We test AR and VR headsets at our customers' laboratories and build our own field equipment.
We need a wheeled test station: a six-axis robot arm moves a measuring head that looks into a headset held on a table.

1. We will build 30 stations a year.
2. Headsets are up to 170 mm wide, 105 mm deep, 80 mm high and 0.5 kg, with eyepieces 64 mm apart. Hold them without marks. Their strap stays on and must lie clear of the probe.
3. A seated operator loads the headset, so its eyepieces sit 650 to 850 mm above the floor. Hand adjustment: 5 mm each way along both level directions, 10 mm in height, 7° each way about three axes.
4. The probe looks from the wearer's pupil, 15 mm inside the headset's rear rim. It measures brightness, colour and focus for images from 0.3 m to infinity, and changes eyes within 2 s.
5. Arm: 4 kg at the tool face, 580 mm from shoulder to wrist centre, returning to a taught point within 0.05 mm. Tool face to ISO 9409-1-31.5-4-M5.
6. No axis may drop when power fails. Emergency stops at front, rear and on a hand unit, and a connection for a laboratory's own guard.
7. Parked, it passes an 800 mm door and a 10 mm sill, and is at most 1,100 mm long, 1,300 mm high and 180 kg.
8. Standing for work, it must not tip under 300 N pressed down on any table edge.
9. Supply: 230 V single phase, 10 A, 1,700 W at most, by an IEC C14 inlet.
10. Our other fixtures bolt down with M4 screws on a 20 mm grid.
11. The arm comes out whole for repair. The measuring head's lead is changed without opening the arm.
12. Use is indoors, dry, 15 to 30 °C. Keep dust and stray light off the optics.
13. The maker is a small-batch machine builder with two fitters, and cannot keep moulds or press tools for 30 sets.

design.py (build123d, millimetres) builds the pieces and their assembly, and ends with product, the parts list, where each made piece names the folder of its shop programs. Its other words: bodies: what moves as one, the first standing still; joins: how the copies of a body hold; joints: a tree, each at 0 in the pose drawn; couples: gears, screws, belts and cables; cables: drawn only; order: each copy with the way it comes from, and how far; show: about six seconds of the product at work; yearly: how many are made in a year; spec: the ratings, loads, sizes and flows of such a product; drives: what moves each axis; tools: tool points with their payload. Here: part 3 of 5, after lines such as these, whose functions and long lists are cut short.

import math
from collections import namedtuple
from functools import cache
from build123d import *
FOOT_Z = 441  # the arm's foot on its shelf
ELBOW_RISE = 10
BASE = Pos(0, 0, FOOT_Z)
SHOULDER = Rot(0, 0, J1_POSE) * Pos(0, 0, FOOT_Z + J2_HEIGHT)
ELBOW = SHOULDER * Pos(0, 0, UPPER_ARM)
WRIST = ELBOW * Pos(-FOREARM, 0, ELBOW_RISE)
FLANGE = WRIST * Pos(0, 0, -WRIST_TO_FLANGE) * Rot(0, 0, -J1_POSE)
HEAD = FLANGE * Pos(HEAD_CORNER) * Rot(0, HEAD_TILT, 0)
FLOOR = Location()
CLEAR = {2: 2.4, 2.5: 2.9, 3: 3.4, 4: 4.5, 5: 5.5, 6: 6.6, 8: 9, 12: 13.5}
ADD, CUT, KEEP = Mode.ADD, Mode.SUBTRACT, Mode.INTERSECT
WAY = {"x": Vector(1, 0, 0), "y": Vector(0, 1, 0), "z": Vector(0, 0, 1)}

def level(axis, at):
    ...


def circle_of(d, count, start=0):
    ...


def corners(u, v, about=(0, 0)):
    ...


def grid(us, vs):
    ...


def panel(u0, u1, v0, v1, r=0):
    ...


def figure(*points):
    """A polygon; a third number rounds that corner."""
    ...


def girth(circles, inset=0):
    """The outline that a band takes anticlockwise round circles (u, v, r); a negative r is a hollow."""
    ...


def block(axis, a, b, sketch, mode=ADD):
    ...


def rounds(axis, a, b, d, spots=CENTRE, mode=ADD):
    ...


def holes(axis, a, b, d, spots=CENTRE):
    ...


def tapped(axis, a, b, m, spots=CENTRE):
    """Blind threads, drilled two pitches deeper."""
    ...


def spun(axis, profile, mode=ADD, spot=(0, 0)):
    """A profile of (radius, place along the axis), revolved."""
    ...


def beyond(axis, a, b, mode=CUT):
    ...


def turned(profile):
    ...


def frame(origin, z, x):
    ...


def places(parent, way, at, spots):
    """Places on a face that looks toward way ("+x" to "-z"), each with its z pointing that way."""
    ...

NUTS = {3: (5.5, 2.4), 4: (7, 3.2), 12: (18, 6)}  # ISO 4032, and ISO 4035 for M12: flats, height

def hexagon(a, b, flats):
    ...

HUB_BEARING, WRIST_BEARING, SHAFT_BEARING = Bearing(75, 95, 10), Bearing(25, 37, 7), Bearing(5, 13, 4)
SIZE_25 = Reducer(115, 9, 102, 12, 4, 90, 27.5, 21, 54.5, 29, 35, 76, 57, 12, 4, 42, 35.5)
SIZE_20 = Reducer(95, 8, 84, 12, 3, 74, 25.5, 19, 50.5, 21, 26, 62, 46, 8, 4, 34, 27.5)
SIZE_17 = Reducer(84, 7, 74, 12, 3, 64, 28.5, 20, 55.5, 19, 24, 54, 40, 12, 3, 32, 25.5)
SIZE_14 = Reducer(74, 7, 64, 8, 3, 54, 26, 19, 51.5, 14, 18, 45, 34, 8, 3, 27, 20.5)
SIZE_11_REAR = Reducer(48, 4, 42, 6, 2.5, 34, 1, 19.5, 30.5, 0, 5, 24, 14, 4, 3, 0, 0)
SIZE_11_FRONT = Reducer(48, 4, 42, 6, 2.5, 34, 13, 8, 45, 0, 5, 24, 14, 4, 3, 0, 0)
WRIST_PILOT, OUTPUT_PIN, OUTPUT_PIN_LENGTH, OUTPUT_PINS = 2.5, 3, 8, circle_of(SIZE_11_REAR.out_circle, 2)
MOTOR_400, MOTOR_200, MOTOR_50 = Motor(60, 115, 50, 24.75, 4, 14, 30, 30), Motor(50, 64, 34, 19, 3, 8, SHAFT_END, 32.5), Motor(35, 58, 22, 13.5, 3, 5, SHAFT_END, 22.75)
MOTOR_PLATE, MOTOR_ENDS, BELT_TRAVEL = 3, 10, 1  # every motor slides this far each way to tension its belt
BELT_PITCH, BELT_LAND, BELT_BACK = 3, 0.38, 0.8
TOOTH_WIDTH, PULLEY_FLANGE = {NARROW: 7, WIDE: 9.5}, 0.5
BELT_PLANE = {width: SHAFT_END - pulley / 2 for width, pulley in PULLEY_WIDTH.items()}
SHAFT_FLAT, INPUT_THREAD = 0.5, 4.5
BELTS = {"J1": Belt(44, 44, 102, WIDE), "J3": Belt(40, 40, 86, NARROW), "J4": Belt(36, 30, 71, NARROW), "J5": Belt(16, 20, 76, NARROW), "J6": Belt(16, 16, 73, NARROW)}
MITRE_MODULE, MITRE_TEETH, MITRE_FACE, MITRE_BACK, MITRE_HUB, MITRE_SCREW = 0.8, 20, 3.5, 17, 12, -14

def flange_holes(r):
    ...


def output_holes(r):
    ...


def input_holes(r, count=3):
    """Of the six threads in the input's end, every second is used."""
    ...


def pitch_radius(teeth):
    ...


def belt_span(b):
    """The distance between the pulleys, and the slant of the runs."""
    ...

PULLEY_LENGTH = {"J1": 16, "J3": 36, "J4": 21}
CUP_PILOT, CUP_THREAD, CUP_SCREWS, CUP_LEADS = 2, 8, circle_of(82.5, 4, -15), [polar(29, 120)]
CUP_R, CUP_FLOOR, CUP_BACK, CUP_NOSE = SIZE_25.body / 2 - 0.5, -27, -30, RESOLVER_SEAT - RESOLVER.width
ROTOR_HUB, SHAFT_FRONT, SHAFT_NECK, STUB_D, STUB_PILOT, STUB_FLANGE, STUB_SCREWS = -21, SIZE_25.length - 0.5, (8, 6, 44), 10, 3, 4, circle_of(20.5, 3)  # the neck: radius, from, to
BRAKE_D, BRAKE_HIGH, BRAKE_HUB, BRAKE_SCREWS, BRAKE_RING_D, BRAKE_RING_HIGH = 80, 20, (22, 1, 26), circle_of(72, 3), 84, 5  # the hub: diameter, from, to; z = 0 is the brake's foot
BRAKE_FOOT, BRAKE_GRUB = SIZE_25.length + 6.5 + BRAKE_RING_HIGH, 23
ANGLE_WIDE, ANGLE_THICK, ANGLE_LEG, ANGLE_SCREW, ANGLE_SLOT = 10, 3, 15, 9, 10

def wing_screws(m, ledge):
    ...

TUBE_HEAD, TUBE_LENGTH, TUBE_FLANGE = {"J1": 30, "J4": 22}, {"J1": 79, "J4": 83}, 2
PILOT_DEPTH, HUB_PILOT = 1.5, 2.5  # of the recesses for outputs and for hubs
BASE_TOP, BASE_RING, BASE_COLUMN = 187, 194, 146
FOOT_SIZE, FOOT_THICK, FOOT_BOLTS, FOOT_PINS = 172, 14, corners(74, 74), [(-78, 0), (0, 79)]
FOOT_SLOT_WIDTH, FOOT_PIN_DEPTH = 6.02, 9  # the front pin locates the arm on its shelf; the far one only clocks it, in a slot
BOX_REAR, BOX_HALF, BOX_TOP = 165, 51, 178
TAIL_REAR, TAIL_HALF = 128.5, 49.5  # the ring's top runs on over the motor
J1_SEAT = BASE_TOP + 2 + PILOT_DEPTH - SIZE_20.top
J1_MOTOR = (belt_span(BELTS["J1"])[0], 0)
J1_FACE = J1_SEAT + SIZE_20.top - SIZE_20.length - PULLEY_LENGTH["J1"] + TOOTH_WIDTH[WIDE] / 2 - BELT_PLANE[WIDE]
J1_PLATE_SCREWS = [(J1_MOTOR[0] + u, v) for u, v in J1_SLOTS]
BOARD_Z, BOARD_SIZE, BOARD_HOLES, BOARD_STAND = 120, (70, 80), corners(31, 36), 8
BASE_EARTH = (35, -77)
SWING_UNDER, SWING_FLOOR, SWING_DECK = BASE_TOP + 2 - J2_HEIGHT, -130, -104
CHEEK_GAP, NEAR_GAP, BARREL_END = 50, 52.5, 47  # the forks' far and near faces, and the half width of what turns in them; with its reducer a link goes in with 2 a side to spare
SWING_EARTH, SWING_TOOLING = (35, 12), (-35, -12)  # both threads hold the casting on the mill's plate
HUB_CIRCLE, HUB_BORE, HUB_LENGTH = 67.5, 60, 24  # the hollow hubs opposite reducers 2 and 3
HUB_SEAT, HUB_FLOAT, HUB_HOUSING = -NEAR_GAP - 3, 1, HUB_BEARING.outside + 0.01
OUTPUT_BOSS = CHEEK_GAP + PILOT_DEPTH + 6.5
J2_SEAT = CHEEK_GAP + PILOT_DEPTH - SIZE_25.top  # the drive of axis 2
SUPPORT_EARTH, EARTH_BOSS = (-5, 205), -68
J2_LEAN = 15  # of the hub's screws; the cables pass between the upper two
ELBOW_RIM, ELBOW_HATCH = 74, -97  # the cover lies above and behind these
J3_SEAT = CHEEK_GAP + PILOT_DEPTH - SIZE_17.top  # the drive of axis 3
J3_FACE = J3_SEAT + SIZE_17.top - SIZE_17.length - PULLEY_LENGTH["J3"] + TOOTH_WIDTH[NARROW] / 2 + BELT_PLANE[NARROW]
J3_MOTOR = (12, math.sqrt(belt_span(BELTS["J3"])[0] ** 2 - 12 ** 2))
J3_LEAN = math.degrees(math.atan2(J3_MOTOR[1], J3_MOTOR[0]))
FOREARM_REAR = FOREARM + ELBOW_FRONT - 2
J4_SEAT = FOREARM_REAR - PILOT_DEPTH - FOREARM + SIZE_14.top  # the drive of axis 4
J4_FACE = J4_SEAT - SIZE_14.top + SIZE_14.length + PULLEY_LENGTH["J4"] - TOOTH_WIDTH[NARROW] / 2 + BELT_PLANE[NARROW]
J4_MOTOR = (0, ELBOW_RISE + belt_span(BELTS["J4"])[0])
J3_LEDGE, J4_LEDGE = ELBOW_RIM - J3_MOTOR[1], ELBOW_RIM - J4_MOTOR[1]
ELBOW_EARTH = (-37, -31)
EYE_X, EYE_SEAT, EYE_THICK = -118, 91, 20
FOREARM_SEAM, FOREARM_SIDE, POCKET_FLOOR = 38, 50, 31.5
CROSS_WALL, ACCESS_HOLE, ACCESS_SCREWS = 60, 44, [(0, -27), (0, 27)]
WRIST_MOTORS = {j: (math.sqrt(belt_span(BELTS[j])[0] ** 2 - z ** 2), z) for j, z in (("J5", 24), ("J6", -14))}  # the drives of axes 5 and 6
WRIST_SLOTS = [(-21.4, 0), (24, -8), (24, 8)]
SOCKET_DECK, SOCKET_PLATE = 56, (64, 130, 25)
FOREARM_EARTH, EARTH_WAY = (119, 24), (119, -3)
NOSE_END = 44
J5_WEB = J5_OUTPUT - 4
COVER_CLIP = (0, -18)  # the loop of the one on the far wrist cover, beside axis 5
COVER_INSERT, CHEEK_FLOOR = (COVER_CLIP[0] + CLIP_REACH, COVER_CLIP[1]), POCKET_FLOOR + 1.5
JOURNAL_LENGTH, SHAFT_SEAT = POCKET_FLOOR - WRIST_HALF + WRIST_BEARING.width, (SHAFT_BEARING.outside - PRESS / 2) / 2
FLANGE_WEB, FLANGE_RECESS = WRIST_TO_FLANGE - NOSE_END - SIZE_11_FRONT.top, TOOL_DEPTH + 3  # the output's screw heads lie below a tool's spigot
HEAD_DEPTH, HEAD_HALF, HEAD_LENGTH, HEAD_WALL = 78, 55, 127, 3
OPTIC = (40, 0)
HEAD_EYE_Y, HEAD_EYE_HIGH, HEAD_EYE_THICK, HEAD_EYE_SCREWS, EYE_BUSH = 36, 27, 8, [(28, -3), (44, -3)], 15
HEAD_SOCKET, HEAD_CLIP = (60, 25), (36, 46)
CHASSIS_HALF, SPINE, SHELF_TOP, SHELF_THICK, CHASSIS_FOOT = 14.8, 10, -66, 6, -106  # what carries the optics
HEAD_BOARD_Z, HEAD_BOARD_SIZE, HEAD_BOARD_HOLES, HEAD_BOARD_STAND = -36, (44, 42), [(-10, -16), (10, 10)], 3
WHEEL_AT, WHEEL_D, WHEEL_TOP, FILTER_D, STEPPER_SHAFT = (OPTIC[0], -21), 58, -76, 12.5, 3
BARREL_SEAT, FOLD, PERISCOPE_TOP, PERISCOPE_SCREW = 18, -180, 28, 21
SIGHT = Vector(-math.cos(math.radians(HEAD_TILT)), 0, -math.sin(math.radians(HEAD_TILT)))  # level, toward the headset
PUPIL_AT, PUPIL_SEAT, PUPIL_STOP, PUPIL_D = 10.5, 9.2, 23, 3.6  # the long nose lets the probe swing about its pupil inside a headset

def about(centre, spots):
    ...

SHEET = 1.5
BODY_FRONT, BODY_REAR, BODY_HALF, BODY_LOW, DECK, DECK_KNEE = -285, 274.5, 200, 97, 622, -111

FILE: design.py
INNER = BODY_HALF - SHEET
Section = namedtuple("Section", "wall r")
TUBE, TOP_RAIL, PLAIN_TUBE, TAPPED_TUBE = 40, 60, Section(3, 4), Section(5, 7)  # the frame; tubes with threads have a wall of one diameter
HOOD_GAP, TRAY_GAP = 1, 2  # a side; slotted shims fill the hood's gap under its screws
POST_X, RAIL_Y = (-247, 253), INNER - HOOD_GAP - TUBE / 2
RAIL_X, RAIL_LENGTH, CROSS_LENGTH = sum(POST_X) / 2, POST_X[1] - POST_X[0] - TUBE, 2 * RAIL_Y - TUBE
FLOOR_TOP, FLOOR_THICK, FRAME_TOP = 101, 6, 572
SHELF, BEARER_X = 20, (-70, 140)
MID_RAIL_Z, TOP_RAIL_Z = FOOT_Z - SHELF - TUBE / 2, FRAME_TOP - TUBE - TOP_RAIL / 2
SKIN_POST_SCREWS, SKIN_RAIL_SCREWS = [(POST_X[0], 110), (POST_X[0], 331)], [(-217, 492), (-8, 518), (20, 518)]
HOOD_SEAM, SEAM_GAP = 6, 0.3  # the hood's two halves meet between the paired screws, and slide off to the front and the rear, so the arm lifts out whole
HOOD_SCREWS = grid((-RAIL_Y, RAIL_Y), (545,))  # in the rear half's back
REAR_SCREWS_Z, TRAY_Z, RUNNER = (180, 450), 281, (20, 8)
RUNNER_Y, PANEL_GAP = (CROSS_LENGTH - RUNNER[0]) / 2, 55  # the tray slides in on two runners
TRAY_SCREWS = grid((RAIL_X - 210, RAIL_X + 210), (4.5 - RUNNER_Y, RUNNER_Y - 4.5))
SILL, FLOOR_WIDE = (55, 25), (-227, 326.5)  # the floor plate closes the side covers and the rear bay from below
COVER_FRONT, COVER_REAR, COVER_LOW, COVER_TOP, COVER_R = -231, 329.5, 92, 508, 80
COVER_OUT = INNER + SILL[0] + SHEET
OUTRIGGER_X, OUTRIGGER_LOW, OUTRIGGER_THICK, OUTRIGGER_BOLTS, OUTRIGGER_BOLT_Z = 37.5, 88, 35, (-203, -61, 61, 203), 112
FOOT_AT = (248.5, 43)  # on an outrigger
FOOT_THREAD, FOOT_LIFT = 28, 15  # the feet wind up by this for wheeling
STEM_TOP = OUTRIGGER_LOW + FOOT_THREAD - FOOT_LIFT
CASTORS, CASTOR_HOLES, CASTOR_WHEEL, CASTOR_TRAIL = grid((-187, 254), (-186, 186)), corners(30.75, 25.75), 75, 25
CASTOR_AXLE = 1 + CASTOR_WHEEL / 2 - FLOOR_TOP + FLOOR_THICK
FRONT_VENTS = grid(range(-153, 154, 9), range(120, 265, 9))
TABLE_FRONT, TABLE_REAR, TABLE_TOP, TABLE_THICK, TABLE_R = -503, -203, 588, 10, 40
TABLE_UNDER = TABLE_TOP - TABLE_THICK
TABLE_STOP, STOP_ROOM, STOP_SEAT = (-312, 140), 50, 5  # the operator's stop button; a recess under the table takes its nut and a spanner
TABLE_GRID = [spot for spot in grid(range(-468, -267, 20), range(-160, 161, 20)) if math.dist(spot, TABLE_STOP) > STOP_ROOM / 2 + 4]
TABLE_TUBE_X = POST_X[0] + TUBE
TABLE_FRAME_SCREWS = grid((POST_X[0],), (-107, 107)) + grid((-214,), (-107, 0, 107))
TABLE_EDGE_SCREWS = grid((-440, -294), (-182, 182))
SKIRT, SKIRT_EDGE = 2, [(TABLE_FRONT + TABLE_R + 2, 550), (-333, 537), (-299, 512), (BODY_FRONT - 0.3, 512)]
FANS, FAN_HOLES = [(-70, 190), (70, 190)], corners(35.75, 35.75)  # the rear panel and its fittings
INLET, INLET_CUT, PENDANT_GLAND, DATA_SOCKET = (120, 330), (28, 48), (-170, 328), (60, 330)
GUARD_SOCKET, RELEASE_BUTTON = (-125, 328), (-45, 328)
STOP_BUTTON, STOP_WAY = (160, 600), (TABLE_STOP[1], 524)  # the stop button in the hood's back, and the way of the other one's cable through the front panel
HOLDER_LIP, LIP_START = 75, -165  # the high part of the lip keeps the pendant from tipping out
HOLDER, HOLDER_SCREWS = (81, -236, 50, 354), [(-170, 400), (0, 400)]  # depth, near end, far end, underside
Unit = namedtuple("Unit", "at size screw")


def ears(unit):
    return corners(unit.size[0] / 2 - 15, unit.size[1] / 2 + 8)


# The controller rides on two skids. Their tips slide under a cleat, and their tails are screwed down in the rear bay, which is open above
SKID, SKID_TIP, SKID_TAIL, SKID_SCREW, CLEAT, CLEAT_PLAY = (16, 8), -222, 298, 288, (20, 6), 0.3
CONTROLLER = Unit((15, 0, FLOOR_TOP + SKID[1]), (430, 280, 160), 6)
SKID_Y = ears(CONTROLLER)[-1][1]
SKID_SCREWS = grid((SKID_SCREW,), (-SKID_Y, SKID_Y))
COMPUTER, SUPPLY, BREAKER = Unit((-105, 0, TRAY_Z + 2), (190, 200, 60), 4), Unit((110, -75, TRAY_Z + 2), (160, 97, 38), 4), Unit((110, 75, TRAY_Z + 2), (90, 70, 72), 4)
TRAY_EARTH, PANEL_EARTH, FLOOR_EARTH, HOOD_EARTH, FRONT_EARTH = (200, 100), (120, 385), (312, 195), (110, 598), (90, 522)  # earth studs, masked for coating
BAND_EARTH = 300  # its height
STUD_D, LOCK_WASHER, LUG_THICK, LUG_END = 4, 0.9, 1.6, (14, 0, 2.1)
CLINCH_HOLE, UNIT_SCREWS = 5.4, [(unit.at[0] + u, unit.at[1] + v) for unit in (COMPUTER, SUPPLY, BREAKER) for u, v in ears(unit)]


def strip(points, thick):
    """The section of a bent sheet: its outer face runs through points, with the metal on their left; a third number is a bend's inner radius."""
    ways = [(Vector(*b[:2]) - Vector(*a[:2])).normalized() for a, b in zip(points, points[1:])]
    outer, inner = [], []
    for (u, v, *r), before, after in zip(points, [ways[0], *ways], [*ways, ways[-1]]):
        shift = Vector(-before.Y - after.Y, before.X + after.X) * (thick / (1 + before.dot(after)))
        radii = ([r[0] + thick], r) if r else ([], [])
        radii = radii if before.cross(after).Z > 0 else radii[::-1]
        outer.append((u, v, *radii[0]))
        inner.append((u + shift.X, v + shift.Y, *radii[1]))
    return figure(*outer, *inner[::-1])


def box_tube(axis, length, high=TUBE, kind=TAPPED_TUBE):
    with BuildSketch() as section:
        RectangleRounded(TUBE, high, kind.r)
        RectangleRounded(TUBE - 2 * kind.wall, high - 2 * kind.wall, kind.r - kind.wall, mode=CUT)
    block(axis, -length / 2, length / 2, section.sketch)


POST_Z = (FLOOR_TOP + FRAME_TOP) / 2


def through_wall(axis, side, spots):
    holes(axis, side * TUBE / 2, side * (TUBE / 2 - TAPPED_TUBE.wall), 5, spots)


@cache
def make_front_post():
    with BuildPart() as post:
        box_tube("z", FRAME_TOP - FLOOR_TOP)
        through_wall("y", 1, [(0, z - POST_Z) for _, z in SKIN_POST_SCREWS])
    return post.part


@cache
def make_rear_post():
    with BuildPart() as post:
        box_tube("z", FRAME_TOP - FLOOR_TOP)
        through_wall("x", 1, [(0, z - POST_Z) for z in (*REAR_SCREWS_Z, HOOD_SCREWS[0][1])])
    return post.part


@cache
def make_long_rail():
    with BuildPart() as rail:
        box_tube("x", RAIL_LENGTH, kind=PLAIN_TUBE)
    return rail.part


@cache
def make_top_rail():
    with BuildPart() as rail:
        box_tube("x", RAIL_LENGTH, TOP_RAIL)
        for side in (-1, 1):
            through_wall("y", side, [(x - RAIL_X, z - TOP_RAIL_Z) for x, z in SKIN_RAIL_SCREWS])
    return rail.part


@cache
def make_cross_tube():
    with BuildPart() as tube:
        box_tube("y", CROSS_LENGTH, kind=PLAIN_TUBE)
    return tube.part


def make_front_table_tube():
    with BuildPart() as tube:
        box_tube("y", CROSS_LENGTH)
        through_wall("z", 1, [(0, y) for _, y in TABLE_FRAME_SCREWS[:2]])
    return tube.part


def make_rear_table_tube():
    with BuildPart() as tube:
        box_tube("y", 2 * INNER - 10)
        through_wall("z", 1, [(x - TABLE_TUBE_X, y) for x, y in TABLE_FRAME_SCREWS[2:]])
    return tube.part


@cache
def make_sill():
    with BuildPart() as sill:
        block("x", -OUTRIGGER_BOLTS[-1] - 60, OUTRIGGER_BOLTS[-1] + 60, panel(-SILL[0], 0, 0, SILL[1]))
        tapped("y", 0, -14, 6, [(x, OUTRIGGER_BOLT_Z - FLOOR_TOP) for x in OUTRIGGER_BOLTS])
    return sill.part


@cache
def make_tray_runner():
    with BuildPart() as runner:
        block("x", -RAIL_LENGTH / 2 - TUBE, RAIL_LENGTH / 2 + TUBE, panel(-RUNNER[0] / 2, RUNNER[0] / 2, -RUNNER[1], 0))
        holes("z", -RUNNER[1], 0, 5, [(x - RAIL_X, y - RUNNER_Y) for x, y in TRAY_SCREWS if y > 0])
    return runner.part


@cache
def make_skid():
    wide, high = SKID
    with BuildPart() as skid:
        block("y", -wide / 2, wide / 2, figure((SKID_TIP, 0), (SKID_TAIL, 0), (SKID_TAIL, high), (SKID_TIP + high, high)))
        holes("z", 0, high, 6, [(CONTROLLER.at[0] + x, 0) for x, y in ears(CONTROLLER) if y > 0])
        holes("z", 0, high, CLEAR[6], [(SKID_SCREW, 0)])
    return skid.part


def make_cleat():
    with BuildPart() as cleat:
        block("y", -SKID_Y - 2, SKID_Y + 2, panel(0, CLEAT[0], 0, CLEAT[1]))
    return cleat.part


@cache
def make_hood_shim():
    with BuildPart() as shim:
        block("z", 0, HOOD_GAP, panel(-6, 30, -7, 7, 1))
        block("z", 0, HOOD_GAP, girth([(-10, 0, CLEAR[5] / 2), (0, 0, CLEAR[5] / 2)]), CUT)
    return shim.part


@cache
def make_panel_spacer():
    with BuildPart() as spacer:
        hexagon(0, PANEL_GAP, 10)
        rounds("z", -8, 0, 5)
        holes("z", PANEL_GAP, PANEL_GAP - 12, 5)
    return spacer.part


def make_floor_plate():
    half = [(BODY_FRONT + SHEET + 1, INNER - HOOD_GAP), (FLOOR_WIDE[0], INNER - HOOD_GAP, 3), (FLOOR_WIDE[0], COVER_OUT - SHEET - 0.5), (FLOOR_WIDE[1], COVER_OUT - SHEET - 0.5)]
    with BuildPart() as plate:
        block("z", -FLOOR_THICK, 0, figure(*half, *((p[0], -p[1], *p[2:]) for p in half[::-1])))
        holes("z", -FLOOR_THICK, 0, 6, [spot for c in CASTORS for spot in about(c, CASTOR_HOLES)] + SKID_SCREWS)
        holes("z", -FLOOR_THICK, 0, STUD_D, [FLOOR_EARTH])
        block("z", -FLOOR_THICK, 0, panel(-140, 170, -110, 110, 20), CUT)
    return plate.part


def make_arm_shelf():
    with BuildPart() as shelf:
        block("z", -SHELF, 0, panel(-100, 170, -120, 120, 10))
        holes("z", -SHELF, 0, 12, FOOT_BOLTS)
        holes("z", 0, -FOOT_PIN_DEPTH, 6, FOOT_PINS)
        block("z", -SHELF, 0, panel(BEARER_X[0] + TUBE / 2 + 5, BEARER_X[1] - TUBE / 2, -50, 50, 10), CUT)  # motor 1 and its belt come out downward
    return shelf.part


def hood_half(end):
    """Keeps what lies before (-1) or behind (1) the seam."""
    beyond("x", HOOD_SEAM + end * SEAM_GAP / 2, end * 400, KEEP)


def skin_half(end):
    with BuildPart() as skin:
        block("y", -SHEET / 2, SHEET / 2, figure((BODY_FRONT, BODY_LOW), (COVER_FRONT + 2, BODY_LOW), (COVER_FRONT + 2, FLOOR_TOP + SILL[1] + 1, 2), (BODY_REAR, FLOOR_TOP + SILL[1] + 1), (BODY_REAR, DECK),
                                                 (DECK_KNEE, DECK), (TABLE_REAR + 0.5, TABLE_TOP - 2), (TABLE_REAR + 0.5, TABLE_UNDER), (BODY_FRONT, TABLE_UNDER)))
        holes("y", -SHEET, SHEET, CLEAR[5], SKIN_POST_SCREWS + SKIN_RAIL_SCREWS)
        hood_half(end)
    return skin.part


@cache
def make_side_skin():
    return skin_half(-1)


@cache
def make_rear_skin():
    return skin_half(1)


GROMMET_HOLE = 9


def make_grommet():
    return turned([(2.6, -2), (6.5, -2), (6.5, 0), (GROMMET_HOLE / 2, 0), (GROMMET_HOLE / 2, SHEET), (5.2, SHEET), (4, SHEET + 2.5), (2.6, SHEET + 2.5)])


def make_front_panel():
    with BuildPart() as front:
        sketch = Face(panel(-INNER, INNER, BODY_LOW, FRAME_TOP - 0.5).faces()[0].outer_wire(), [Wire.make_circle(1.5, Plane((*spot, 0))) for spot in FRONT_VENTS])
        block("x", 0, SHEET, sketch)
        holes("x", 0, SHEET, GROMMET_HOLE, [STOP_WAY])
        holes("x", 0, SHEET, STUD_D, [FRONT_EARTH])
    return front.part


def deck_half(end):
    with BuildPart() as deck:
        block("y", -INNER, INNER, strip([(BODY_REAR, COVER_TOP + 0.5), (BODY_REAR, DECK, SHEET), (DECK_KNEE, DECK, SHEET), (TABLE_REAR + 0.5, TABLE_TOP - 2)], SHEET))
        with BuildSketch(Plane.XY.offset(DECK)):
            Circle(BASE_RING / 2 + 1.5)
            add(panel(0, TAIL_REAR + 1.5, -TAIL_HALF - 1.5, TAIL_HALF + 1.5, 3))
        extrude(amount=-SHEET, mode=CUT)
        for d, spots in ((STUD_D, [HOOD_EARTH]), (CLEAR[5], HOOD_SCREWS), (22.3, [STOP_BUTTON])):
            holes("x", BODY_REAR - SHEET, BODY_REAR, d, spots)
        hood_half(end)
    return deck.part


def make_deck():
    return deck_half(-1)


def make_rear_deck():
    return deck_half(1)


@cache
def make_cover_plate():
    with BuildPart() as plate:
        block("y", -SHEET / 2, SHEET / 2, figure((COVER_FRONT, COVER_LOW), (COVER_REAR, COVER_LOW), (COVER_REAR, COVER_TOP, 2 * SHEET), (COVER_FRONT, COVER_TOP, COVER_R)))
        holes("y", -SHEET, SHEET, CLEAR[6], [(OUTRIGGER_X + x, OUTRIGGER_BOLT_Z) for x in OUTRIGGER_BOLTS])
    return plate.part


BAND = COVER_OUT - SHEET - BODY_HALF


@cache
def make_cover_band():
    with BuildPart() as band:
        block("y", -BAND / 2, BAND / 2, strip([(COVER_REAR, COVER_LOW), (COVER_REAR, COVER_TOP, SHEET), (COVER_FRONT, COVER_TOP, COVER_R - SHEET), (COVER_FRONT, COVER_LOW)], SHEET))
        holes("x", COVER_REAR - SHEET, COVER_REAR, STUD_D, [(0, BAND_EARTH)])
    return band.part


@cache
def make_outrigger():
    half = [(267.5, 0), (267.5, 65, 16), (140, 65, 16), (140, 29, 18)]
    bolts = [(x, OUTRIGGER_BOLT_Z - OUTRIGGER_LOW) for x in OUTRIGGER_BOLTS]
    with BuildPart() as rigger:
        block("z", 0, OUTRIGGER_THICK, figure(*half, *((-p[0], *p[1:]) for p in half[::-1])))
        tapped("z", 0, FOOT_THREAD, 12, [(side * FOOT_AT[0], FOOT_AT[1]) for side in (-1, 1)])
        holes("y", 0, 12, CLEAR[6], bolts)
        holes("y", 12, 70, 11, bolts)
    return rigger.part


@cache
def make_foot_pad():
    return turned([(0, 0), (47, 0), (49, 2), (49, 8), (47, 9.5), (14, 14), (6, 14), (6, 7), (0, 7)])


@cache
def make_foot_stem():
    with BuildPart() as stem:
        rounds("z", 7, STEM_TOP, 12)
        with BuildSketch(Plane.XY.offset(14)):
            RegularPolygon(9, 6, major_radius=False)
        extrude(amount=9)
    return stem.part


@cache
def make_castor_plate():
    with BuildPart() as plate:
        block("z", 0, -2.5, panel(-38.5, 38.5, -33.5, 33.5, 6))
        rounds("z", -2.5, -6, 48)
        rounds("z", -6, -13, 10)
        holes("z", 0, -2.5, CLEAR[6], CASTOR_HOLES)
    return plate.part


@cache
def make_castor_fork():
    with BuildPart() as fork:
        rounds("z", -6.1, -13, 50)
        for side in (-1, 1):
            block("y", side * 13.5, side * 16, girth([(-15, -15, 4), (CASTOR_TRAIL, CASTOR_AXLE, 9), (15, -15, 4)]))
        rounds("y", -18, 18, 8, [(CASTOR_TRAIL, CASTOR_AXLE)])
        holes("z", 0, -13, 10.1)
    return fork.part


@cache
def make_castor_wheel():
    r = CASTOR_WHEEL / 2
    with BuildPart() as wheel:
        spun("y", [(4.05, -13.2), (10, -13.2), (10, -10), (28, -10), (29, -12.5), (r - 2, -12.5), (r, -10), (r, 10), (r - 2, 12.5), (29, 12.5), (28, 10), (10, 10), (10, 13.2), (4.05, 13.2)])
    return wheel.part

def make_rear_panel():
    slots = [(y + u, z + v) for y, z in FANS for u, v in grid(range(-24, 25, 8), range(-24, 25, 8))]
    with BuildPart() as rear:
        block("y", 0.5 - BODY_HALF, BODY_HALF - 0.5, strip([(0, COVER_LOW), (0, COVER_TOP, SHEET), (BODY_REAR - COVER_REAR, COVER_TOP)], SHEET))
        for d, spots in ((CLEAR[5], grid((-RAIL_Y, RAIL_Y), REAR_SCREWS_Z)), (CLEAR[4], [s for f in FANS for s in about(f, FAN_HOLES)] + HOLDER_SCREWS), (STUD_D, [PANEL_EARTH]), (6, slots),
                         (12.3, [PENDANT_GLAND, GUARD_SOCKET]), (16.3, [DATA_SOCKET, RELEASE_BUTTON]), (CLEAR[3], about(INLET, INLET_SCREWS))):
            holes("x", -SHEET, 0, d, spots)
        block("x", -SHEET, 0, Pos(*INLET) * panel(-INLET_CUT[0] / 2, INLET_CUT[0] / 2, -INLET_CUT[1] / 2, INLET_CUT[1] / 2, 2), CUT)
    return rear.part


INLET_SCREWS = [(-20, 0), (20, 0)]


def make_pendant_holder():
    depth, near, far, _ = HOLDER
    with BuildPart() as holder:
        block("y", near + 3.5, far - 3.5, strip([(0, 58), (0, 0, SHEET), (depth, 0, SHEET), (depth, HOLDER_LIP)], SHEET))
        block("x", depth - SHEET, depth, figure((near, 30), (LIP_START, 30), (LIP_START + 25, HOLDER_LIP), (near, HOLDER_LIP)), CUT)
        block("x", 3.5, depth - 3.5, strip([(near, 28), (near, 0, SHEET), (far, 0, SHEET), (far, 28)], SHEET))
        holes("x", 0, SHEET, CLEAR[4], [(y, z - HOLDER[3]) for y, z in HOLDER_SCREWS])
    return holder.part


def make_pendant():
    with BuildPart() as pendant:
        block("y", HOLDER[1] + 5, HOLDER[2] - 10, figure((8, 0, 8), (74, 0, 12), (76, 52, 40), (34, 132, 14), (8, 132, 10)))
        chamfer(pendant.faces().filter_by(Axis.Y).edges(), 5)
        block("y", -170, -10, figure((74, 60), (80, 64), (46, 126), (42, 118)), CUT)  # screen
        rounds("y", HOLDER[1] + 5, HOLDER[1] - 3, 13, [(62, 63)])  # cable sleeve
        rounds("y", HOLDER[1] + 5, HOLDER[1] + 3.5, 8, [(30, 40)])  # screw of the case
        rounds("x", 50, 72, 28, [(18, 104)])  # emergency stop
    return pendant.part


def make_equipment_tray():
    half = CROSS_LENGTH / 2 - TRAY_GAP
    with BuildPart() as tray:
        block("x", POST_X[0] - 15, POST_X[1] + 15, strip([(-half, 32), (-half, 0, 2), (half, 0, 2), (half, 32)], 2))
        holes("z", 0, 2, CLEAR[6], TRAY_SCREWS)
        holes("z", 0, 2, CLINCH_HOLE, UNIT_SCREWS)
        holes("z", 0, 2, STUD_D, [TRAY_EARTH])
    return tray.part


def make_unit(unit):
    """A cased electrical unit with four feet, cooling ribs on top and its terminals at the rear."""
    (length, width, high), pitch = unit.size, unit.size[1] / 9
    with BuildPart() as case:
        block("z", 0, high, panel(-length / 2, length / 2, -width / 2, width / 2, 3))
        for x, y in ears(unit):
            block("z", 0, 2, panel(x - 9, x + 9, 0, y + math.copysign(7, y), 3))
        holes("z", 0, 2, CLEAR[unit.screw], ears(unit))
        for k in range(-3, 4):
            block("z", high - 3, high, panel(10 - length / 2, length / 2 - 10, (k - 0.25) * pitch, (k + 0.25) * pitch), CUT)
        block("x", length / 2, length / 2 + 8, panel(8 - width / 2, width / 2 - 8, high / 2 - 9, high / 2 + 9, 1))
    return case.part


@cache
def make_fan():
    with BuildPart() as fan:
        block("z", 0, 25, panel(-40, 40, -40, 40, 4))
        holes("z", 0, 25, 76)
        rounds("z", 2, 25, 32)
        with BuildSketch(Plane.XY.offset(22)):
            with PolarLocations(0, 2, 45, 180):
                Rectangle(78, 4)
        extrude(amount=3)
        with BuildSketch(Plane.XY.offset(5)):
            with PolarLocations(25, 7):
                Ellipse(11.5, 7, rotation=25)
        extrude(amount=14)
        holes("z", 0, 25, 4, FAN_HOLES)
    return fan.part


def make_inlet():
    with BuildPart() as inlet:
        block("z", 0, 3, panel(-25, 25, -29, 29, 4))
        block("z", 0, -45, panel(0.2 - INLET_CUT[0] / 2, INLET_CUT[0] / 2 - 0.2, 0.2 - INLET_CUT[1] / 2, INLET_CUT[1] / 2 - 0.2, 2))
        block("z", 3, -14, figure((-12, -20), (12, -20), (12, -8), (8, -4), (-8, -4), (-12, -8)), CUT)  # IEC 60320 C14
        block("z", 3, 7, panel(-9, 9, 7, 21, 1))
        holes("z", 0, 3, CLEAR[3], INLET_SCREWS)
    return inlet.part


def make_release_button():
    return turned([(0, -28), (7.5, -28), (7.5, -10), (8, -10), (8, 0), (10, 0), (10, 6), (8, 6), (8, 4), (0, 4)])


@cache
def make_stop_button():
    return turned([(0, -46), (10.5, -46), (10.5, -12), (11, -12), (11, 0), (15, 0), (15, 8), (9, 8), (9, 15), (20, 15), (20, 23), (14, 28), (0, 29)])


def make_gland():
    with BuildPart() as gland:
        spun("z", [(3.5, -8), (6, -8), (6, 0), (8.5, 0), (8.5, 3.5), (6, 3.5), (6, 5.5), (8.4, 5.5), (8.4, 17), (6, 22), (3.5, 22)])
    return gland.part


@cache
def make_earth_stud():
    return turned([(0, 0), (STUD_D / 2, 0), (STUD_D / 2, 11.5), (0.39 * STUD_D, 12), (0, 12)])


@cache
def make_earth_lug():
    end, _, r = LUG_END
    with BuildPart() as lug:
        block("z", 0, LUG_THICK, girth([(0, 0, 4), (end / 2, 0, 2)]))
        rounds("x", end / 2, end, 2 * r, [(0, r)])
        holes("z", 0, LUG_THICK, 4.3)
    return lug.part


@cache
def make_nut(m):
    flats, high = NUTS[m]
    with BuildPart() as nut:
        with BuildSketch():
            RegularPolygon(flats / 2, 6, major_radius=False)
        extrude(amount=high)
        holes("z", 0, high, m)
    return nut.part


@cache
def make_clinch_nut():
    return turned([(2, -0.9), (CLINCH_HOLE / 2, -0.9), (CLINCH_HOLE / 2, 0), (3.95, 0), (3.95, 2), (2, 2)])


# ---------------------------------------------------------------- table and headset fixture
TABLE_SEAT = 4.5  # metal under the table's screw heads


def table_outline(inset, rear):
    return figure((rear, inset - BODY_HALF), (rear, BODY_HALF - inset), (TABLE_FRONT + inset, BODY_HALF - inset, TABLE_R - inset), (TABLE_FRONT + inset, inset - BODY_HALF, TABLE_R - inset))


def make_table():
    with BuildPart() as table:
        block("z", 0, TABLE_THICK, table_outline(0, TABLE_REAR))
        holes("z", 0, TABLE_THICK, 4, TABLE_GRID)
        holes("z", 0, TABLE_THICK, CLEAR[5], TABLE_FRAME_SCREWS + TABLE_EDGE_SCREWS)
        holes("z", TABLE_SEAT, TABLE_THICK, 10, TABLE_FRAME_SCREWS + TABLE_EDGE_SCREWS)
        holes("z", 0, TABLE_THICK, 22.3, [TABLE_STOP])
        holes("z", 0, TABLE_THICK - STOP_SEAT, STOP_ROOM, [TABLE_STOP])
    return table.part


def make_table_bearer():
    with BuildPart() as bearer:
        block("z", FRAME_TOP - TABLE_UNDER, 0, table_outline(SKIRT, TABLE_REAR))
        holes("z", -10, 0, CLEAR[6], TABLE_FRAME_SCREWS)
        holes("z", -10, 0, 5, TABLE_EDGE_SCREWS)
        holes("z", -10, 0, STOP_ROOM + 4, [TABLE_STOP])  # passes the button's contact blocks
    return bearer.part


def make_table_skirt():
    rear, r = SKIRT_EDGE[-1][0], TABLE_R - SKIRT
    with BuildPart() as skirt:
        block("z", 500, TABLE_UNDER, strip([(rear, BODY_HALF), (TABLE_FRONT, BODY_HALF, r), (TABLE_FRONT, -BODY_HALF, r), (rear, -BODY_HALF)], SKIRT))
        block("y", -210, 210, figure((TABLE_FRONT - 5, SKIRT_EDGE[0][1]), *SKIRT_EDGE, (rear, 490), (TABLE_FRONT - 5, 490)), CUT)
    return skirt.part


def make_table_apron():
    a, b, c, d = SKIRT_EDGE
    with BuildPart() as apron:
        block("y", SKIRT - BODY_HALF, BODY_HALF - SKIRT, strip([a, (*b, SHEET), (*c, SHEET), d], SHEET))
    return apron.part


JACK_X, STACK_X, SUB_PLATE = -464, -452, 12
SUB_PLATE_SCREWS, JACK_SCREWS = [(-448, -80), (-448, 80)], corners(19, 56)
JACK_GUIDES = [(-11, 16), (11, 16)]
JACK_HIGH, TURN_HIGH, SLIDE_HIGH, TILT_HIGH, STAGE_BASE = 51, 16, 14, 15.5, 7
STAGE_A, STAGE_B = [(16, 16), (-16, -16)], [(16, -16), (-16, 16)]  # a stage is screwed down at A and carries the next at B
TURN_SCREWS, TILT_R = [(25, 25), (-25, -25)], 70
JACK = Pos(JACK_X, 0, TABLE_TOP + SUB_PLATE)
TURNTABLE = Pos(STACK_X, 0, TABLE_TOP + SUB_PLATE + JACK_HIGH)
SLIDES = [TURNTABLE * Pos(0, 0, TURN_HIGH + k * SLIDE_HIGH) * Rot(0, 0, 90 * k) for k in (0, 1)]
TILTS = [SLIDES[0] * Pos(0, 0, 2 * SLIDE_HIGH + k * TILT_HIGH) * Rot(0, 0, 90 * k) for k in (0, 1)]
CRADLE = TILTS[0] * Pos(0, 0, 2 * TILT_HIGH)
CRADLE_THICK, POST_Y, POST_HIGH, POST_D, POST_FOOT, POST_PRESS = 10, 92, 104, 6, 7, 0.03
POST_FOOT_SCREWS, FOOT_KNOB = [(-10, 0), (14, 0)], 14  # the rear one is a thumb screw of this length
HEADSET, HEADSET_FRONT, HEADSET_FACE, HEADSET_REAR = (103, 168, 76), -18, 20, 61
CLAMP_POST = [(0, POST_HIGH), (POST_D / 2 - 0.4, POST_HIGH), (POST_D / 2, POST_HIGH - 0.4), (POST_D / 2, 0.4), (POST_D / 2 - 0.4, 0), (0, 0)]
PAD, PAD_AT, PAD_SQUEEZE = (10, 3), (0, -38), 0.5  # a rubber pad under each bar's tip presses on the headset
UPRIGHT_Y, UPRIGHT_THICK, REST_FOOT = 44, 8, 20
UPRIGHT = [(-348, 0), (-282, 0), (-282, 42, 20), (-328, 105, 12), (-328, 118), (-360, 118), (-360, 102, 20), (-348, 48, 40)]
UPRIGHT_SCREWS, REST_SCREWS, BRIDGE_SCREWS = (-335, -295), grid((-328, -308), (-60, 60)), [(-352, 111), (-336, 111)]


def make_sub_plate():
    with BuildPart() as plate:
        block("z", 0, SUB_PLATE, panel(-490, -420, -87, 87, 2))
        holes("z", 0, SUB_PLATE, CLEAR[4], SUB_PLATE_SCREWS)
        holes("z", 7, SUB_PLATE, 8, SUB_PLATE_SCREWS)
        holes("z", 0, SUB_PLATE, 4, about((JACK_X, 0), JACK_SCREWS))
    return plate.part


def scissor_link(x0, x1, rise):
    for side in (-1, 1):
        block("x", side * x0, side * x1, girth([(-40, 26 - rise, 5), (40, 26 + rise, 5)]))
        rounds("x", side * x0, side * (x1 + 0.8), 5, [(-40, 26 - rise), (40, 26 + rise)])


def knob(axis, a, b, d, spot):
    rounds(axis, a, b, d, [spot])
    holes(axis, a, b, 0.13 * d, about(spot, circle_of(1.04 * d, 12)))


def make_jack_base():
    with BuildPart() as jack:
        block("z", 0, 8, panel(-38, 38, -62, 62))
        block("z", 8, 18, panel(-26, 26, -47, -33))
        scissor_link(24, 29, 12)
        rounds("x", -29, 29, 9, [(0, 26), (40, 38)])
        block("z", 8, 34, panel(-8, 8, -50, -42))
        rounds("y", -58, 0, 7, [(0, 28)])
        rounds("z", 8, JACK_HIGH - 7, 8, JACK_GUIDES)
        knob("y", -56, -72, 27, (0, 28))
        holes("z", 0, 8, CLEAR[4], JACK_SCREWS)
    return jack.part


def make_jack_top():
    with BuildPart() as jack:
        block("z", JACK_HIGH - 7, JACK_HIGH, panel(-36, 44, -50, 50))
        for side in (-1, 1):
            block("z", 36, JACK_HIGH - 7, panel(side * 29.85, side * 35, -46, -34))
        scissor_link(29.85, 35, -12)
        rounds("z", 12, JACK_HIGH - 7, 13, JACK_GUIDES)
        holes("z", 12, JACK_HIGH - 6.9, 8.06, JACK_GUIDES)
        holes("z", JACK_HIGH, JACK_HIGH - 6.5, 3, about((STACK_X - JACK_X, 0), TURN_SCREWS))
    return jack.part


def micrometer(y, z, start, length):
    """A micrometer head along -x, beside a stage and on its bracket."""
    side = math.copysign(1, y)
    block("x", start, start + 8, panel(y - 8 * side, y + 5 * side, 0.5, z + 4.5, 1))
    rounds("x", start + 20, start - length, 7, [(y, z)])
    knob("x", start - 0.4 * length, start - length, 11, (y, z))


def make_turntable_base():
    with BuildPart() as base:
        block("z", 0, 11, panel(-30, 30, -30, 30, 1.5))
        rounds("z", 11, 13, 20)
        micrometer(37, 7, -10, 44)
        holes("z", 0, 11, CLEAR[3], TURN_SCREWS)
        holes("z", 7, 11, 6, TURN_SCREWS)
    return base.part


def make_turntable_disc():
    with BuildPart() as disc:
        rounds("z", 11.05, TURN_HIGH, 56)
        holes("z", 11, 13.1, 20.06)
        holes("z", 11, TURN_HIGH, 3, STAGE_A)
        with BuildSketch(Plane.XY.offset(TURN_HIGH)):  # scale
            with PolarLocations(27, 36):
                Rectangle(2.2, 0.3)
        extrude(amount=-0.2, mode=CUT)
    return disc.part


def dovetail(grow=0):
    return figure((-7 - grow, STAGE_BASE - 1), (7 + grow, STAGE_BASE - 1), (9.5 + grow, STAGE_BASE + 3 + grow), (-9.5 - grow, STAGE_BASE + 3 + grow))


def stage_screws(high):
    holes("z", 0, high, CLEAR[3], STAGE_A)
    holes("z", 3.6, high, 6, STAGE_A)


def stage_threads(high):
    holes("z", 0, high, 6, STAGE_A)
    holes("z", high, high - 5.2, 3, STAGE_B)


@cache
def make_slide_base():
    with BuildPart() as base:
        block("z", 0, STAGE_BASE, panel(-20, 20, -20, 20, 1))
        block("x", -20, 20, dovetail())
        micrometer(-27.5, 7, -16, 42)
        stage_screws(STAGE_BASE)
    return base.part


@cache
def make_slide_table():
    with BuildPart() as table:
        block("z", STAGE_BASE + 0.05, SLIDE_HIGH, panel(-20, 20, -19.3, 19.3, 1))
        block("x", -20, 20, dovetail(0.06), CUT)
        stage_threads(SLIDE_HIGH)
    return table.part


TILT_AXIS = TILT_R + 6


@cache
def make_tilt_base():
    with BuildPart() as base:
        block("z", 0, 12, panel(-20, 20, -20, 20, 1))
        holes("y", -20, 20, 2 * TILT_R, [(0, TILT_AXIS)])
        micrometer(27.5, 6, -16, 62)
        rounds("z", -8, 18, 10, [(-12, 36.5)])  # lock
        stage_screws(12)
    return base.part


@cache
def make_tilt_table():
    with BuildPart() as table:
        block("z", 0, TILT_HIGH, panel(-20, 20, -19.3, 19.3, 1))
        rounds("y", -20, 20, 2 * TILT_R - 0.08, [(0, TILT_AXIS)], KEEP)
        stage_threads(TILT_HIGH)
    return table.part


def make_cradle():
    with BuildPart() as cradle:
        block("z", 0, CRADLE_THICK, panel(-21, 40, -116, 116, 1.5))
        holes("z", 0, CRADLE_THICK, CLEAR[3], STAGE_A)
        holes("z", 5.5, CRADLE_THICK, 6, STAGE_A)
        holes("z", 0, CRADLE_THICK, 3, [(x, side * POST_Y) for x, _ in POST_FOOT_SCREWS for side in (-1, 1)])
    return cradle.part


@cache
def make_post_foot():
    with BuildPart() as foot:
        block("z", 0, POST_FOOT, panel(-15, 19, -6.5, 6.5, 1.5))
        holes("z", 0, POST_FOOT, POST_D - POST_PRESS)
        holes("z", 0, POST_FOOT, CLEAR[3], POST_FOOT_SCREWS)
    return foot.part


@cache
def make_clamp_post():
    return turned(CLAMP_POST)


@cache
def make_clamp_bar():
    with BuildPart() as bar:
        block("z", 0, 6, panel(-5, 5, -46, 8.5, 1.5))
        holes("z", 0, 6, POST_D + 0.1)
        holes("y", 8.5, 0, 3, [(0, 3)])
    return bar.part


@cache
def make_clamp_pad():
    d, high = PAD
    return turned([(0, -high), (0.42 * d, -high), (d / 2, 0), (0, 0)])


@cache
def make_thumb_screw(length=8, high=5):
    with BuildPart() as screw:
        rounds("z", 0, length, 3)
        knob("z", length, length + high, 9, (0, 0))
    return screw.part


def headset_section(high, inset=0):
    return panel(inset - HEADSET[1] / 2, HEADSET[1] / 2 - inset, inset, high - inset, 18 - inset)


def make_headset_front():
    with BuildPart() as front:
        block("x", 0, HEADSET_FACE, headset_section(HEADSET[2]))
        fillet(front.faces().sort_by(Axis.X)[0].edges(), 11)
    return front.part


def make_headset_body():
    with BuildPart() as body:
        loft([level("x", x) * headset_section(high) for x, high in ((HEADSET_FACE, HEADSET[2]), (HEADSET_FACE + 6, HEADSET[2]), (HEADSET[0], HEADSET_REAR))], ruled=True)
        block("x", HEADSET[0] - 22, HEADSET[0], headset_section(HEADSET_REAR, 5), CUT)
        holes("x", HEADSET[0] - 26, HEADSET[0], 38, [(side * 32, HEADSET_REAR / 2) for side in (-1, 1)])  # eyepieces
    return body.part


def make_rest_foot():
    spots = grid(UPRIGHT_SCREWS, (-UPRIGHT_Y, UPRIGHT_Y))
    x0, x1, half = UPRIGHT[0][0], UPRIGHT[1][0], UPRIGHT_Y + UPRIGHT_THICK / 2 + 1.5
    with BuildPart() as foot:
        block("z", 0, 8, panel(x0, x1, -78, 78, 4))
        block("z", 8, REST_FOOT, panel(x0, x1, -half, half))
        holes("z", 0, REST_FOOT, CLEAR[4], spots + REST_SCREWS)
        holes("z", 0, 11, 8, spots)
        holes("z", 3.5, 8, 8, REST_SCREWS)
    return foot.part


@cache
def make_upright():
    with BuildPart() as upright:
        block("y", -UPRIGHT_THICK / 2, UPRIGHT_THICK / 2, figure(*UPRIGHT))
        tapped("z", 0, 9, 4, [(x, 0) for x in UPRIGHT_SCREWS])
        holes("y", -UPRIGHT_THICK / 2, UPRIGHT_THICK / 2, CLEAR[3], BRIDGE_SCREWS)
    return upright.part


def make_rest_bridge():
    half = UPRIGHT_Y - UPRIGHT_THICK / 2
    with BuildPart() as bridge:
        block("z", 104, UPRIGHT[4][1], panel(UPRIGHT[5][0], UPRIGHT[4][0], -half, half))
        for side in (-1, 1):
            tapped("y", side * half, side * (half - 8), 3, BRIDGE_SCREWS)
    return bridge.part


# ---------------------------------------------------------------- where the drives lie
PX, PY, PZ = WAY.values()
NX, NY, NZ = -PX, -PY, -PZ
HALF_TURN = Rot(0, 0, 180)
REDUCERS = {"J1": SIZE_20, "J2": SIZE_25, "J3": SIZE_17, "J4": SIZE_14, "J5": SIZE_11_REAR, "J6": SIZE_11_FRONT}
RATIOS = {"J1": 80, "J2": 80, "J3": 120, "J4": 50, "J5": 100, "J6": 50}
MOTORS = {"J1": MOTOR_400, "J3": MOTOR_200, "J4": MOTOR_50, "J5": MOTOR_50, "J6": MOTOR_50}
REDUCER_AT = {"J1": BASE * Pos(0, 0, J1_SEAT), "J2": SHOULDER * frame((0, J2_SEAT, 0), PY, PX), "J3": ELBOW * frame((0, J3_SEAT, 0), PY, PX), "J4": ELBOW * frame((J4_SEAT, 0, ELBOW_RISE), NX, PY),
              "J5": WRIST * frame((0, POCKET_FLOOR + SIZE_11_REAR.thick, 0), NY, PX), "J6": WRIST * frame((0, 0, -NOSE_END), NZ, PX)}
MOTOR_AT = {"J1": BASE * Pos(*J1_MOTOR, J1_FACE), "J3": ELBOW * frame((J3_MOTOR[0], J3_FACE, J3_MOTOR[1]), NY, PX),
            "J4": ELBOW * frame((J4_FACE, *J4_MOTOR), NX, NZ), "J5": WRIST * frame((WRIST_MOTORS["J5"][0], POCKET_FLOOR, WRIST_MOTORS["J5"][1]), PY, PX),
            "J6": WRIST * frame((WRIST_MOTORS["J6"][0], -POCKET_FLOOR, WRIST_MOTORS["J6"][1]), NY, PX)}
JOURNAL_AT = WRIST * frame((0, -POCKET_FLOOR, 0), NY, PX)


def way(parent, vector):
    return (Location((0, 0, 0), parent.orientation) * Pos(vector)).position


def clocked(place, like):
    """A place, turned about its own z until its x lies as that of another."""
    return frame(place.position, way(place, PZ), way(like, PX))


def belt_drive(joint):
    """The places of a belt and of its driven and driving pulleys, with the teeth in the grooves."""
    b, shaft = BELTS[joint], JOURNAL_AT if joint == "J6" else REDUCER_AT[joint]
    span, slant = belt_span(b)
    at = (shaft.inverse() * MOTOR_AT[joint] * Pos(0, 0, BELT_PLANE[b.width])).position
    belt, top = shaft * Pos(0, 0, at.Z) * Rot(0, 0, math.degrees(math.atan2(at.Y, at.X))), 90 - math.degrees(slant)
    return belt, belt * Rot(0, 0, top), belt * Pos(span, 0, 0) * Rot(0, 0, top - math.degrees(-span * math.cos(slant) % BELT_PITCH / pitch_radius(b.driver)))


BELT_AT, DRIVEN_AT, DRIVER_AT = ({joint: belt_drive(joint)[k] for joint in BELTS} for k in range(3))
PULLEY_AT = {joint: DRIVEN_AT[joint] * Pos(0, 0, -TOOTH_WIDTH[BELTS[joint].width] / 2) for joint in PULLEY_LENGTH}
CUP_AT = REDUCER_AT["J2"] * Pos(0, 0, SIZE_25.top - SIZE_25.length)
BRAKE_AT = CUP_AT * Pos(0, 0, BRAKE_FOOT)
HUNG_AT = {"J3": MOTOR_AT["J3"], "J4": MOTOR_AT["J4"] * Rot(0, 0, 90)}  # the sockets of motor 4 look down
ANGLES_AT = {j: [HUNG_AT[j] * frame((u, ledge, 0), PY, PX) for u, _ in wing_screws(MOTORS[j], ledge)] for j, ledge in (("J3", J3_LEDGE), ("J4", J4_LEDGE))}
ROTOR_AT = {joint: clocked(MOTOR_AT[joint], DRIVER_AT[joint]) for joint in BELTS}
CROSS_GEAR_AT = clocked(WRIST * frame((0, 0, 0), PY, PX), DRIVEN_AT["J6"])
CROSS_FLAT = way(WRIST.inverse() * CROSS_GEAR_AT, PX)
NOSE_GEAR_AT = WRIST * Rot(0, 0, math.degrees(math.atan2(CROSS_FLAT.X, -CROSS_FLAT.Z)) + 180 / MITRE_TEETH - 90)
INPUT_AT = {joint: clocked(at, {**DRIVEN_AT, "J2": CUP_AT, "J6": NOSE_GEAR_AT}[joint]) for joint, at in REDUCER_AT.items()}
OUTPUT_AT = {**REDUCER_AT, "J1": clocked(REDUCER_AT["J1"], SHOULDER), "J6": clocked(REDUCER_AT["J6"], FLANGE)}
HUB_AT = [link * frame((0, HUB_PILOT - BARREL_END, 0), NY, PX) * Rot(0, 0, lean) for link, lean in ((SHOULDER, J2_LEAN), (ELBOW, J3_LEAN))]
HUB_BEARING_AT = [link * frame((0, HUB_SEAT, 0), NY, PX) for link in (SHOULDER, ELBOW)]
WRIST_BEARING_AT = JOURNAL_AT * Pos(0, 0, -JOURNAL_LENGTH)
SHAFT_BEARING_AT = [JOURNAL_AT * Pos(0, 0, -1), WRIST_BEARING_AT]
BASE_PLATE_AT = BASE * frame((BOX_REAR, 0, 0), PX, PY)
BOARD_AT = BASE * frame((BOX_REAR - BOARD_STAND, 0, BOARD_Z), NX, NY)
EYE_AT = ELBOW * Pos(EYE_X, 0, EYE_SEAT)
ACCESS_AT = WRIST * frame((CROSS_WALL, 0, 0), NX, PY)
CLIPS_AT = [WRIST * frame((COVER_CLIP[0], FOREARM_SIDE, COVER_CLIP[1]), PY, PX), HEAD * frame((*HEAD_CLIP, 0), PZ, NY)]
SOCKET_PLATE_AT = WRIST * Pos(0, 0, SOCKET_DECK)
OUTPUT_PINS_AT = places(WRIST, "+y", J5_WEB, OUTPUT_PINS) + places(FLANGE, "+z", FLANGE_RECESS, OUTPUT_PINS)
BONDS = {"frame": BASE * frame((*BASE_EARTH, FOOT_THICK), PZ, NY), "swing": SHOULDER * frame((*SWING_EARTH, SWING_FLOOR), PZ, NY),  # where each link with a motor or its cable is earthed
         "upper arm": SHOULDER * frame((SUPPORT_EARTH[0], EARTH_BOSS, SUPPORT_EARTH[1]), NY, NZ), "elbow": ELBOW * frame((*ELBOW_EARTH, ELBOW_RIM), PZ, NX),
         "forearm": WRIST * frame((FOREARM_EARTH[0], -CHEEK_FLOOR, FOREARM_EARTH[1]), NY, NZ)}

# ---------------------------------------------------------------- where the rest lies
SHELF_AT = HEAD * Pos(0, 0, SHELF_TOP)
BARREL_AT, FOLD_AT = HEAD * Pos(*OPTIC, -HEAD_LENGTH), HEAD * Pos(*OPTIC, FOLD)
PUPIL = FOLD_AT * frame(SIGHT * PUPIL_AT, SIGHT, PY)
WHEEL = HEAD * Pos(*WHEEL_AT, WHEEL_TOP)
HEAD_BOARD_AT = HEAD * frame((SPINE + HEAD_BOARD_STAND, 0, HEAD_BOARD_Z), PX, PY)
HEAD_EYE_AT = HEAD * frame((0, HEAD_EYE_Y, 0), NX, NY)
SIDES = (-1, 1)  # near, far
FACING = {-1: HALF_TURN, 1: Location()}
OUTRIGGER_AT = [Pos(OUTRIGGER_X, side * COVER_OUT, OUTRIGGER_LOW) * FACING[side] for side in SIDES]
FEET_AT = [rigger * Pos(end * FOOT_AT[0], FOOT_AT[1], -OUTRIGGER_LOW) for rigger in OUTRIGGER_AT for end in SIDES]
CASTORS_AT = [Pos(*spot, FLOOR_TOP - FLOOR_THICK) for spot in CASTORS]
REAR = frame((COVER_REAR, 0, 0), PX, PY)
REAR_SCREWS = grid((-RAIL_Y, RAIL_Y), REAR_SCREWS_Z)
FANS_AT = [REAR * Pos(*spot, -SHEET) * Rot(0, 180, 0) for spot in FANS]
EARTHS_AT = [Pos(*TRAY_EARTH, TRAY_Z + 2), REAR * frame((*PANEL_EARTH, -SHEET), NZ, PX), frame((*FLOOR_EARTH, FLOOR_TOP), PZ, NY), frame((BODY_REAR - SHEET, *HOOD_EARTH), NX, NY),
             *(frame((COVER_REAR - SHEET, side * (BODY_HALF + BAND / 2), BAND_EARTH), NX, NY * side) for side in SIDES), frame((BODY_FRONT + SHEET, *FRONT_EARTH), PX, NZ)]
EARTH_SHEETS = (2, SHEET, FLOOR_THICK, SHEET, SHEET, SHEET, SHEET)
WASHERS_AT = [*EARTHS_AT, *BONDS.values()]
LUGS_AT = [at * Pos(0, 0, LOCK_WASHER) for at in WASHERS_AT]
STOPS_AT = [*places(FLOOR, "+x", BODY_REAR, [STOP_BUTTON]), Pos(*TABLE_STOP, TABLE_TOP)]
SHIMS_AT = [frame((x, side * (INNER - HOOD_GAP), z), PY * side, tab) for side in SIDES for (x, z), tab in zip(SKIN_POST_SCREWS + SKIN_RAIL_SCREWS, (PZ, PX, NZ, PZ, PZ))]
TABLE = Pos(0, 0, TABLE_UNDER)
POSTS_AT = [CRADLE * Pos(0, side * POST_Y, CRADLE_THICK) for side in SIDES]
BARS_AT = [post * Pos(0, 0, HEADSET[2] + PAD[1] - PAD_SQUEEZE) * FACING[side] for post, side in zip(POSTS_AT, SIDES)]
HEADSET_AT = CRADLE * Pos(HEADSET_FRONT, 0, CRADLE_THICK)
REST_TOP = Pos(0, 0, TABLE_TOP + REST_FOOT)
STAGES = {"Across slide": SLIDES[1], "Along slide": SLIDES[0], "Pitch stage": TILTS[0], "Roll stage": TILTS[1]}


def both_sides(parent, at, spots):
    return places(parent, "-y", -at, spots) + places(parent, "+y", at, spots)


def cap(m, length):
    return f"ISO4762 M{m}x{length}"


def button(m, length):
    return f"ISO7380 M{m}x{length}"


def set_screw(body, hub, shaft, z=0):
    """Its tip bears on the shaft's flat."""
    return "ISO4026 M3x3", body, places(hub, "+x", shaft / 2 - SHAFT_FLAT + 3, [(0, z)])


CARRIERS = {"J1": "frame", "J2": "upper arm", "J3": "elbow", "J4": "elbow", "J5": "forearm", "J6": "forearm"}  # the links that the motors ride in
# Every screw in the arm and the head is put in with medium threadlocker, which no join names
SCREWS = {  # what they hold: size, body, places
    **{f"{j} flange": (cap(REDUCERS[j].screw, length), CARRIERS[j], places(REDUCER_AT[j], "+z", REDUCERS[j].thick, flange_holes(REDUCERS[j])))
       for j, length in (("J1", 14), ("J2", 16), ("J3", 12), ("J4", 12))},
    "J5 flange": (cap(2.5, 8), "forearm", places(REDUCER_AT["J5"], "-z", 0, flange_holes(SIZE_11_REAR))),
    "J6 flange": (cap(2.5, 10), "wrist", places(REDUCER_AT["J6"], "+z", SIZE_11_FRONT.thick, flange_holes(SIZE_11_FRONT))),
    **{f"{j} pulley": (cap(3, length + 4), f"{j} input", places(PULLEY_AT[j], "-z", 0, input_holes(REDUCERS[j]))) for j, length in PULLEY_LENGTH.items()},
    "J2 rotor": (cap(3, 25), "J2 input", places(CUP_AT, "-z", ROTOR_HUB, input_holes(SIZE_25))),
    "J2 cup": (cap(3, 45), "upper arm", places(CUP_AT, "-z", CUP_BACK, CUP_SCREWS)),
    "J2 stub": (cap(3, 8), "J2 input", places(CUP_AT, "+z", SHAFT_FRONT + STUB_FLANGE, STUB_SCREWS)),
    "J2 brake": (cap(3, 30), "swing", places(BRAKE_AT, "+z", BRAKE_HIGH, BRAKE_SCREWS)),
    **{f"{j} driver": set_screw(f"{j} rotor", DRIVER_AT[j], m.shaft) for j, m in MOTORS.items()},
    "J2 brake hub": set_screw("J2 input", BRAKE_AT, STUB_D, BRAKE_GRUB),
    "J5 driven": set_screw("J5 input", DRIVEN_AT["J5"], SIZE_11_REAR.shaft),
    "J6 driven": set_screw("cross shaft", DRIVEN_AT["J6"], SHAFT_BEARING.bore),
    "cross gear": set_screw("cross shaft", CROSS_GEAR_AT, SHAFT_BEARING.bore, MITRE_SCREW),
    "nose gear": set_screw("J6 input", NOSE_GEAR_AT, SIZE_11_FRONT.shaft, MITRE_SCREW),
    **{f"{j} motor": (button(m.screw, 8), CARRIERS[j], places(MOTOR_AT[j], "+z", MOTOR_PLATE, corners(m.pitch, m.pitch))) for j, m in MOTORS.items()},
    "J1 mount": (cap(4, 10), "frame", places(BASE, "-z", J1_FACE, J1_PLATE_SCREWS)),

    **{f"{j} wings": (button(3, 6), "elbow", [places(at, "+y", ANGLE_THICK, [(0, ANGLE_SLOT)])[0] for at in angles]) for j, angles in ANGLES_AT.items()},
    **{f"{j} mount": (cap(3, 8), "elbow", [at * Pos(0, ANGLE_SCREW, ANGLE_THICK) for at in angles]) for j, angles in ANGLES_AT.items()},
    **{f"{j} mount": (button(3, 8), "forearm", places(MOTOR_AT[j], "+z", MOTOR_PLATE, WRIST_SLOTS)) for j in WRIST_MOTORS},
    "J1 output": (cap(4, 14), "swing", places(SHOULDER, "+z", SWING_FLOOR + TUBE_FLANGE, output_holes(SIZE_20))),
    "J2 output": (cap(4, 12), "swing", places(SHOULDER, "+y", OUTPUT_BOSS, output_holes(SIZE_25))),
    "J3 output": (cap(3, 10), "upper arm", places(ELBOW, "+y", OUTPUT_BOSS, output_holes(SIZE_17))),
    "J4 output": (cap(3, 12), "forearm", places(WRIST, "-x", FOREARM_REAR - 8 - TUBE_FLANGE, output_holes(SIZE_14))),
    "J5 output": (cap(3, 8), "wrist", places(WRIST, "-y", J5_WEB, output_holes(SIZE_11_REAR))),
    "J6 output": (cap(3, 8), "flange", places(FLANGE, "-z", FLANGE_RECESS, output_holes(SIZE_11_FRONT))),
    "J2 hub": (cap(3, 30), "upper arm", places(HUB_AT[0], "+z", HUB_LENGTH, circle_of(HUB_CIRCLE, 4))),
    "J3 hub": (cap(3, 30), "elbow", places(HUB_AT[1], "+z", HUB_LENGTH, circle_of(HUB_CIRCLE, 4))),
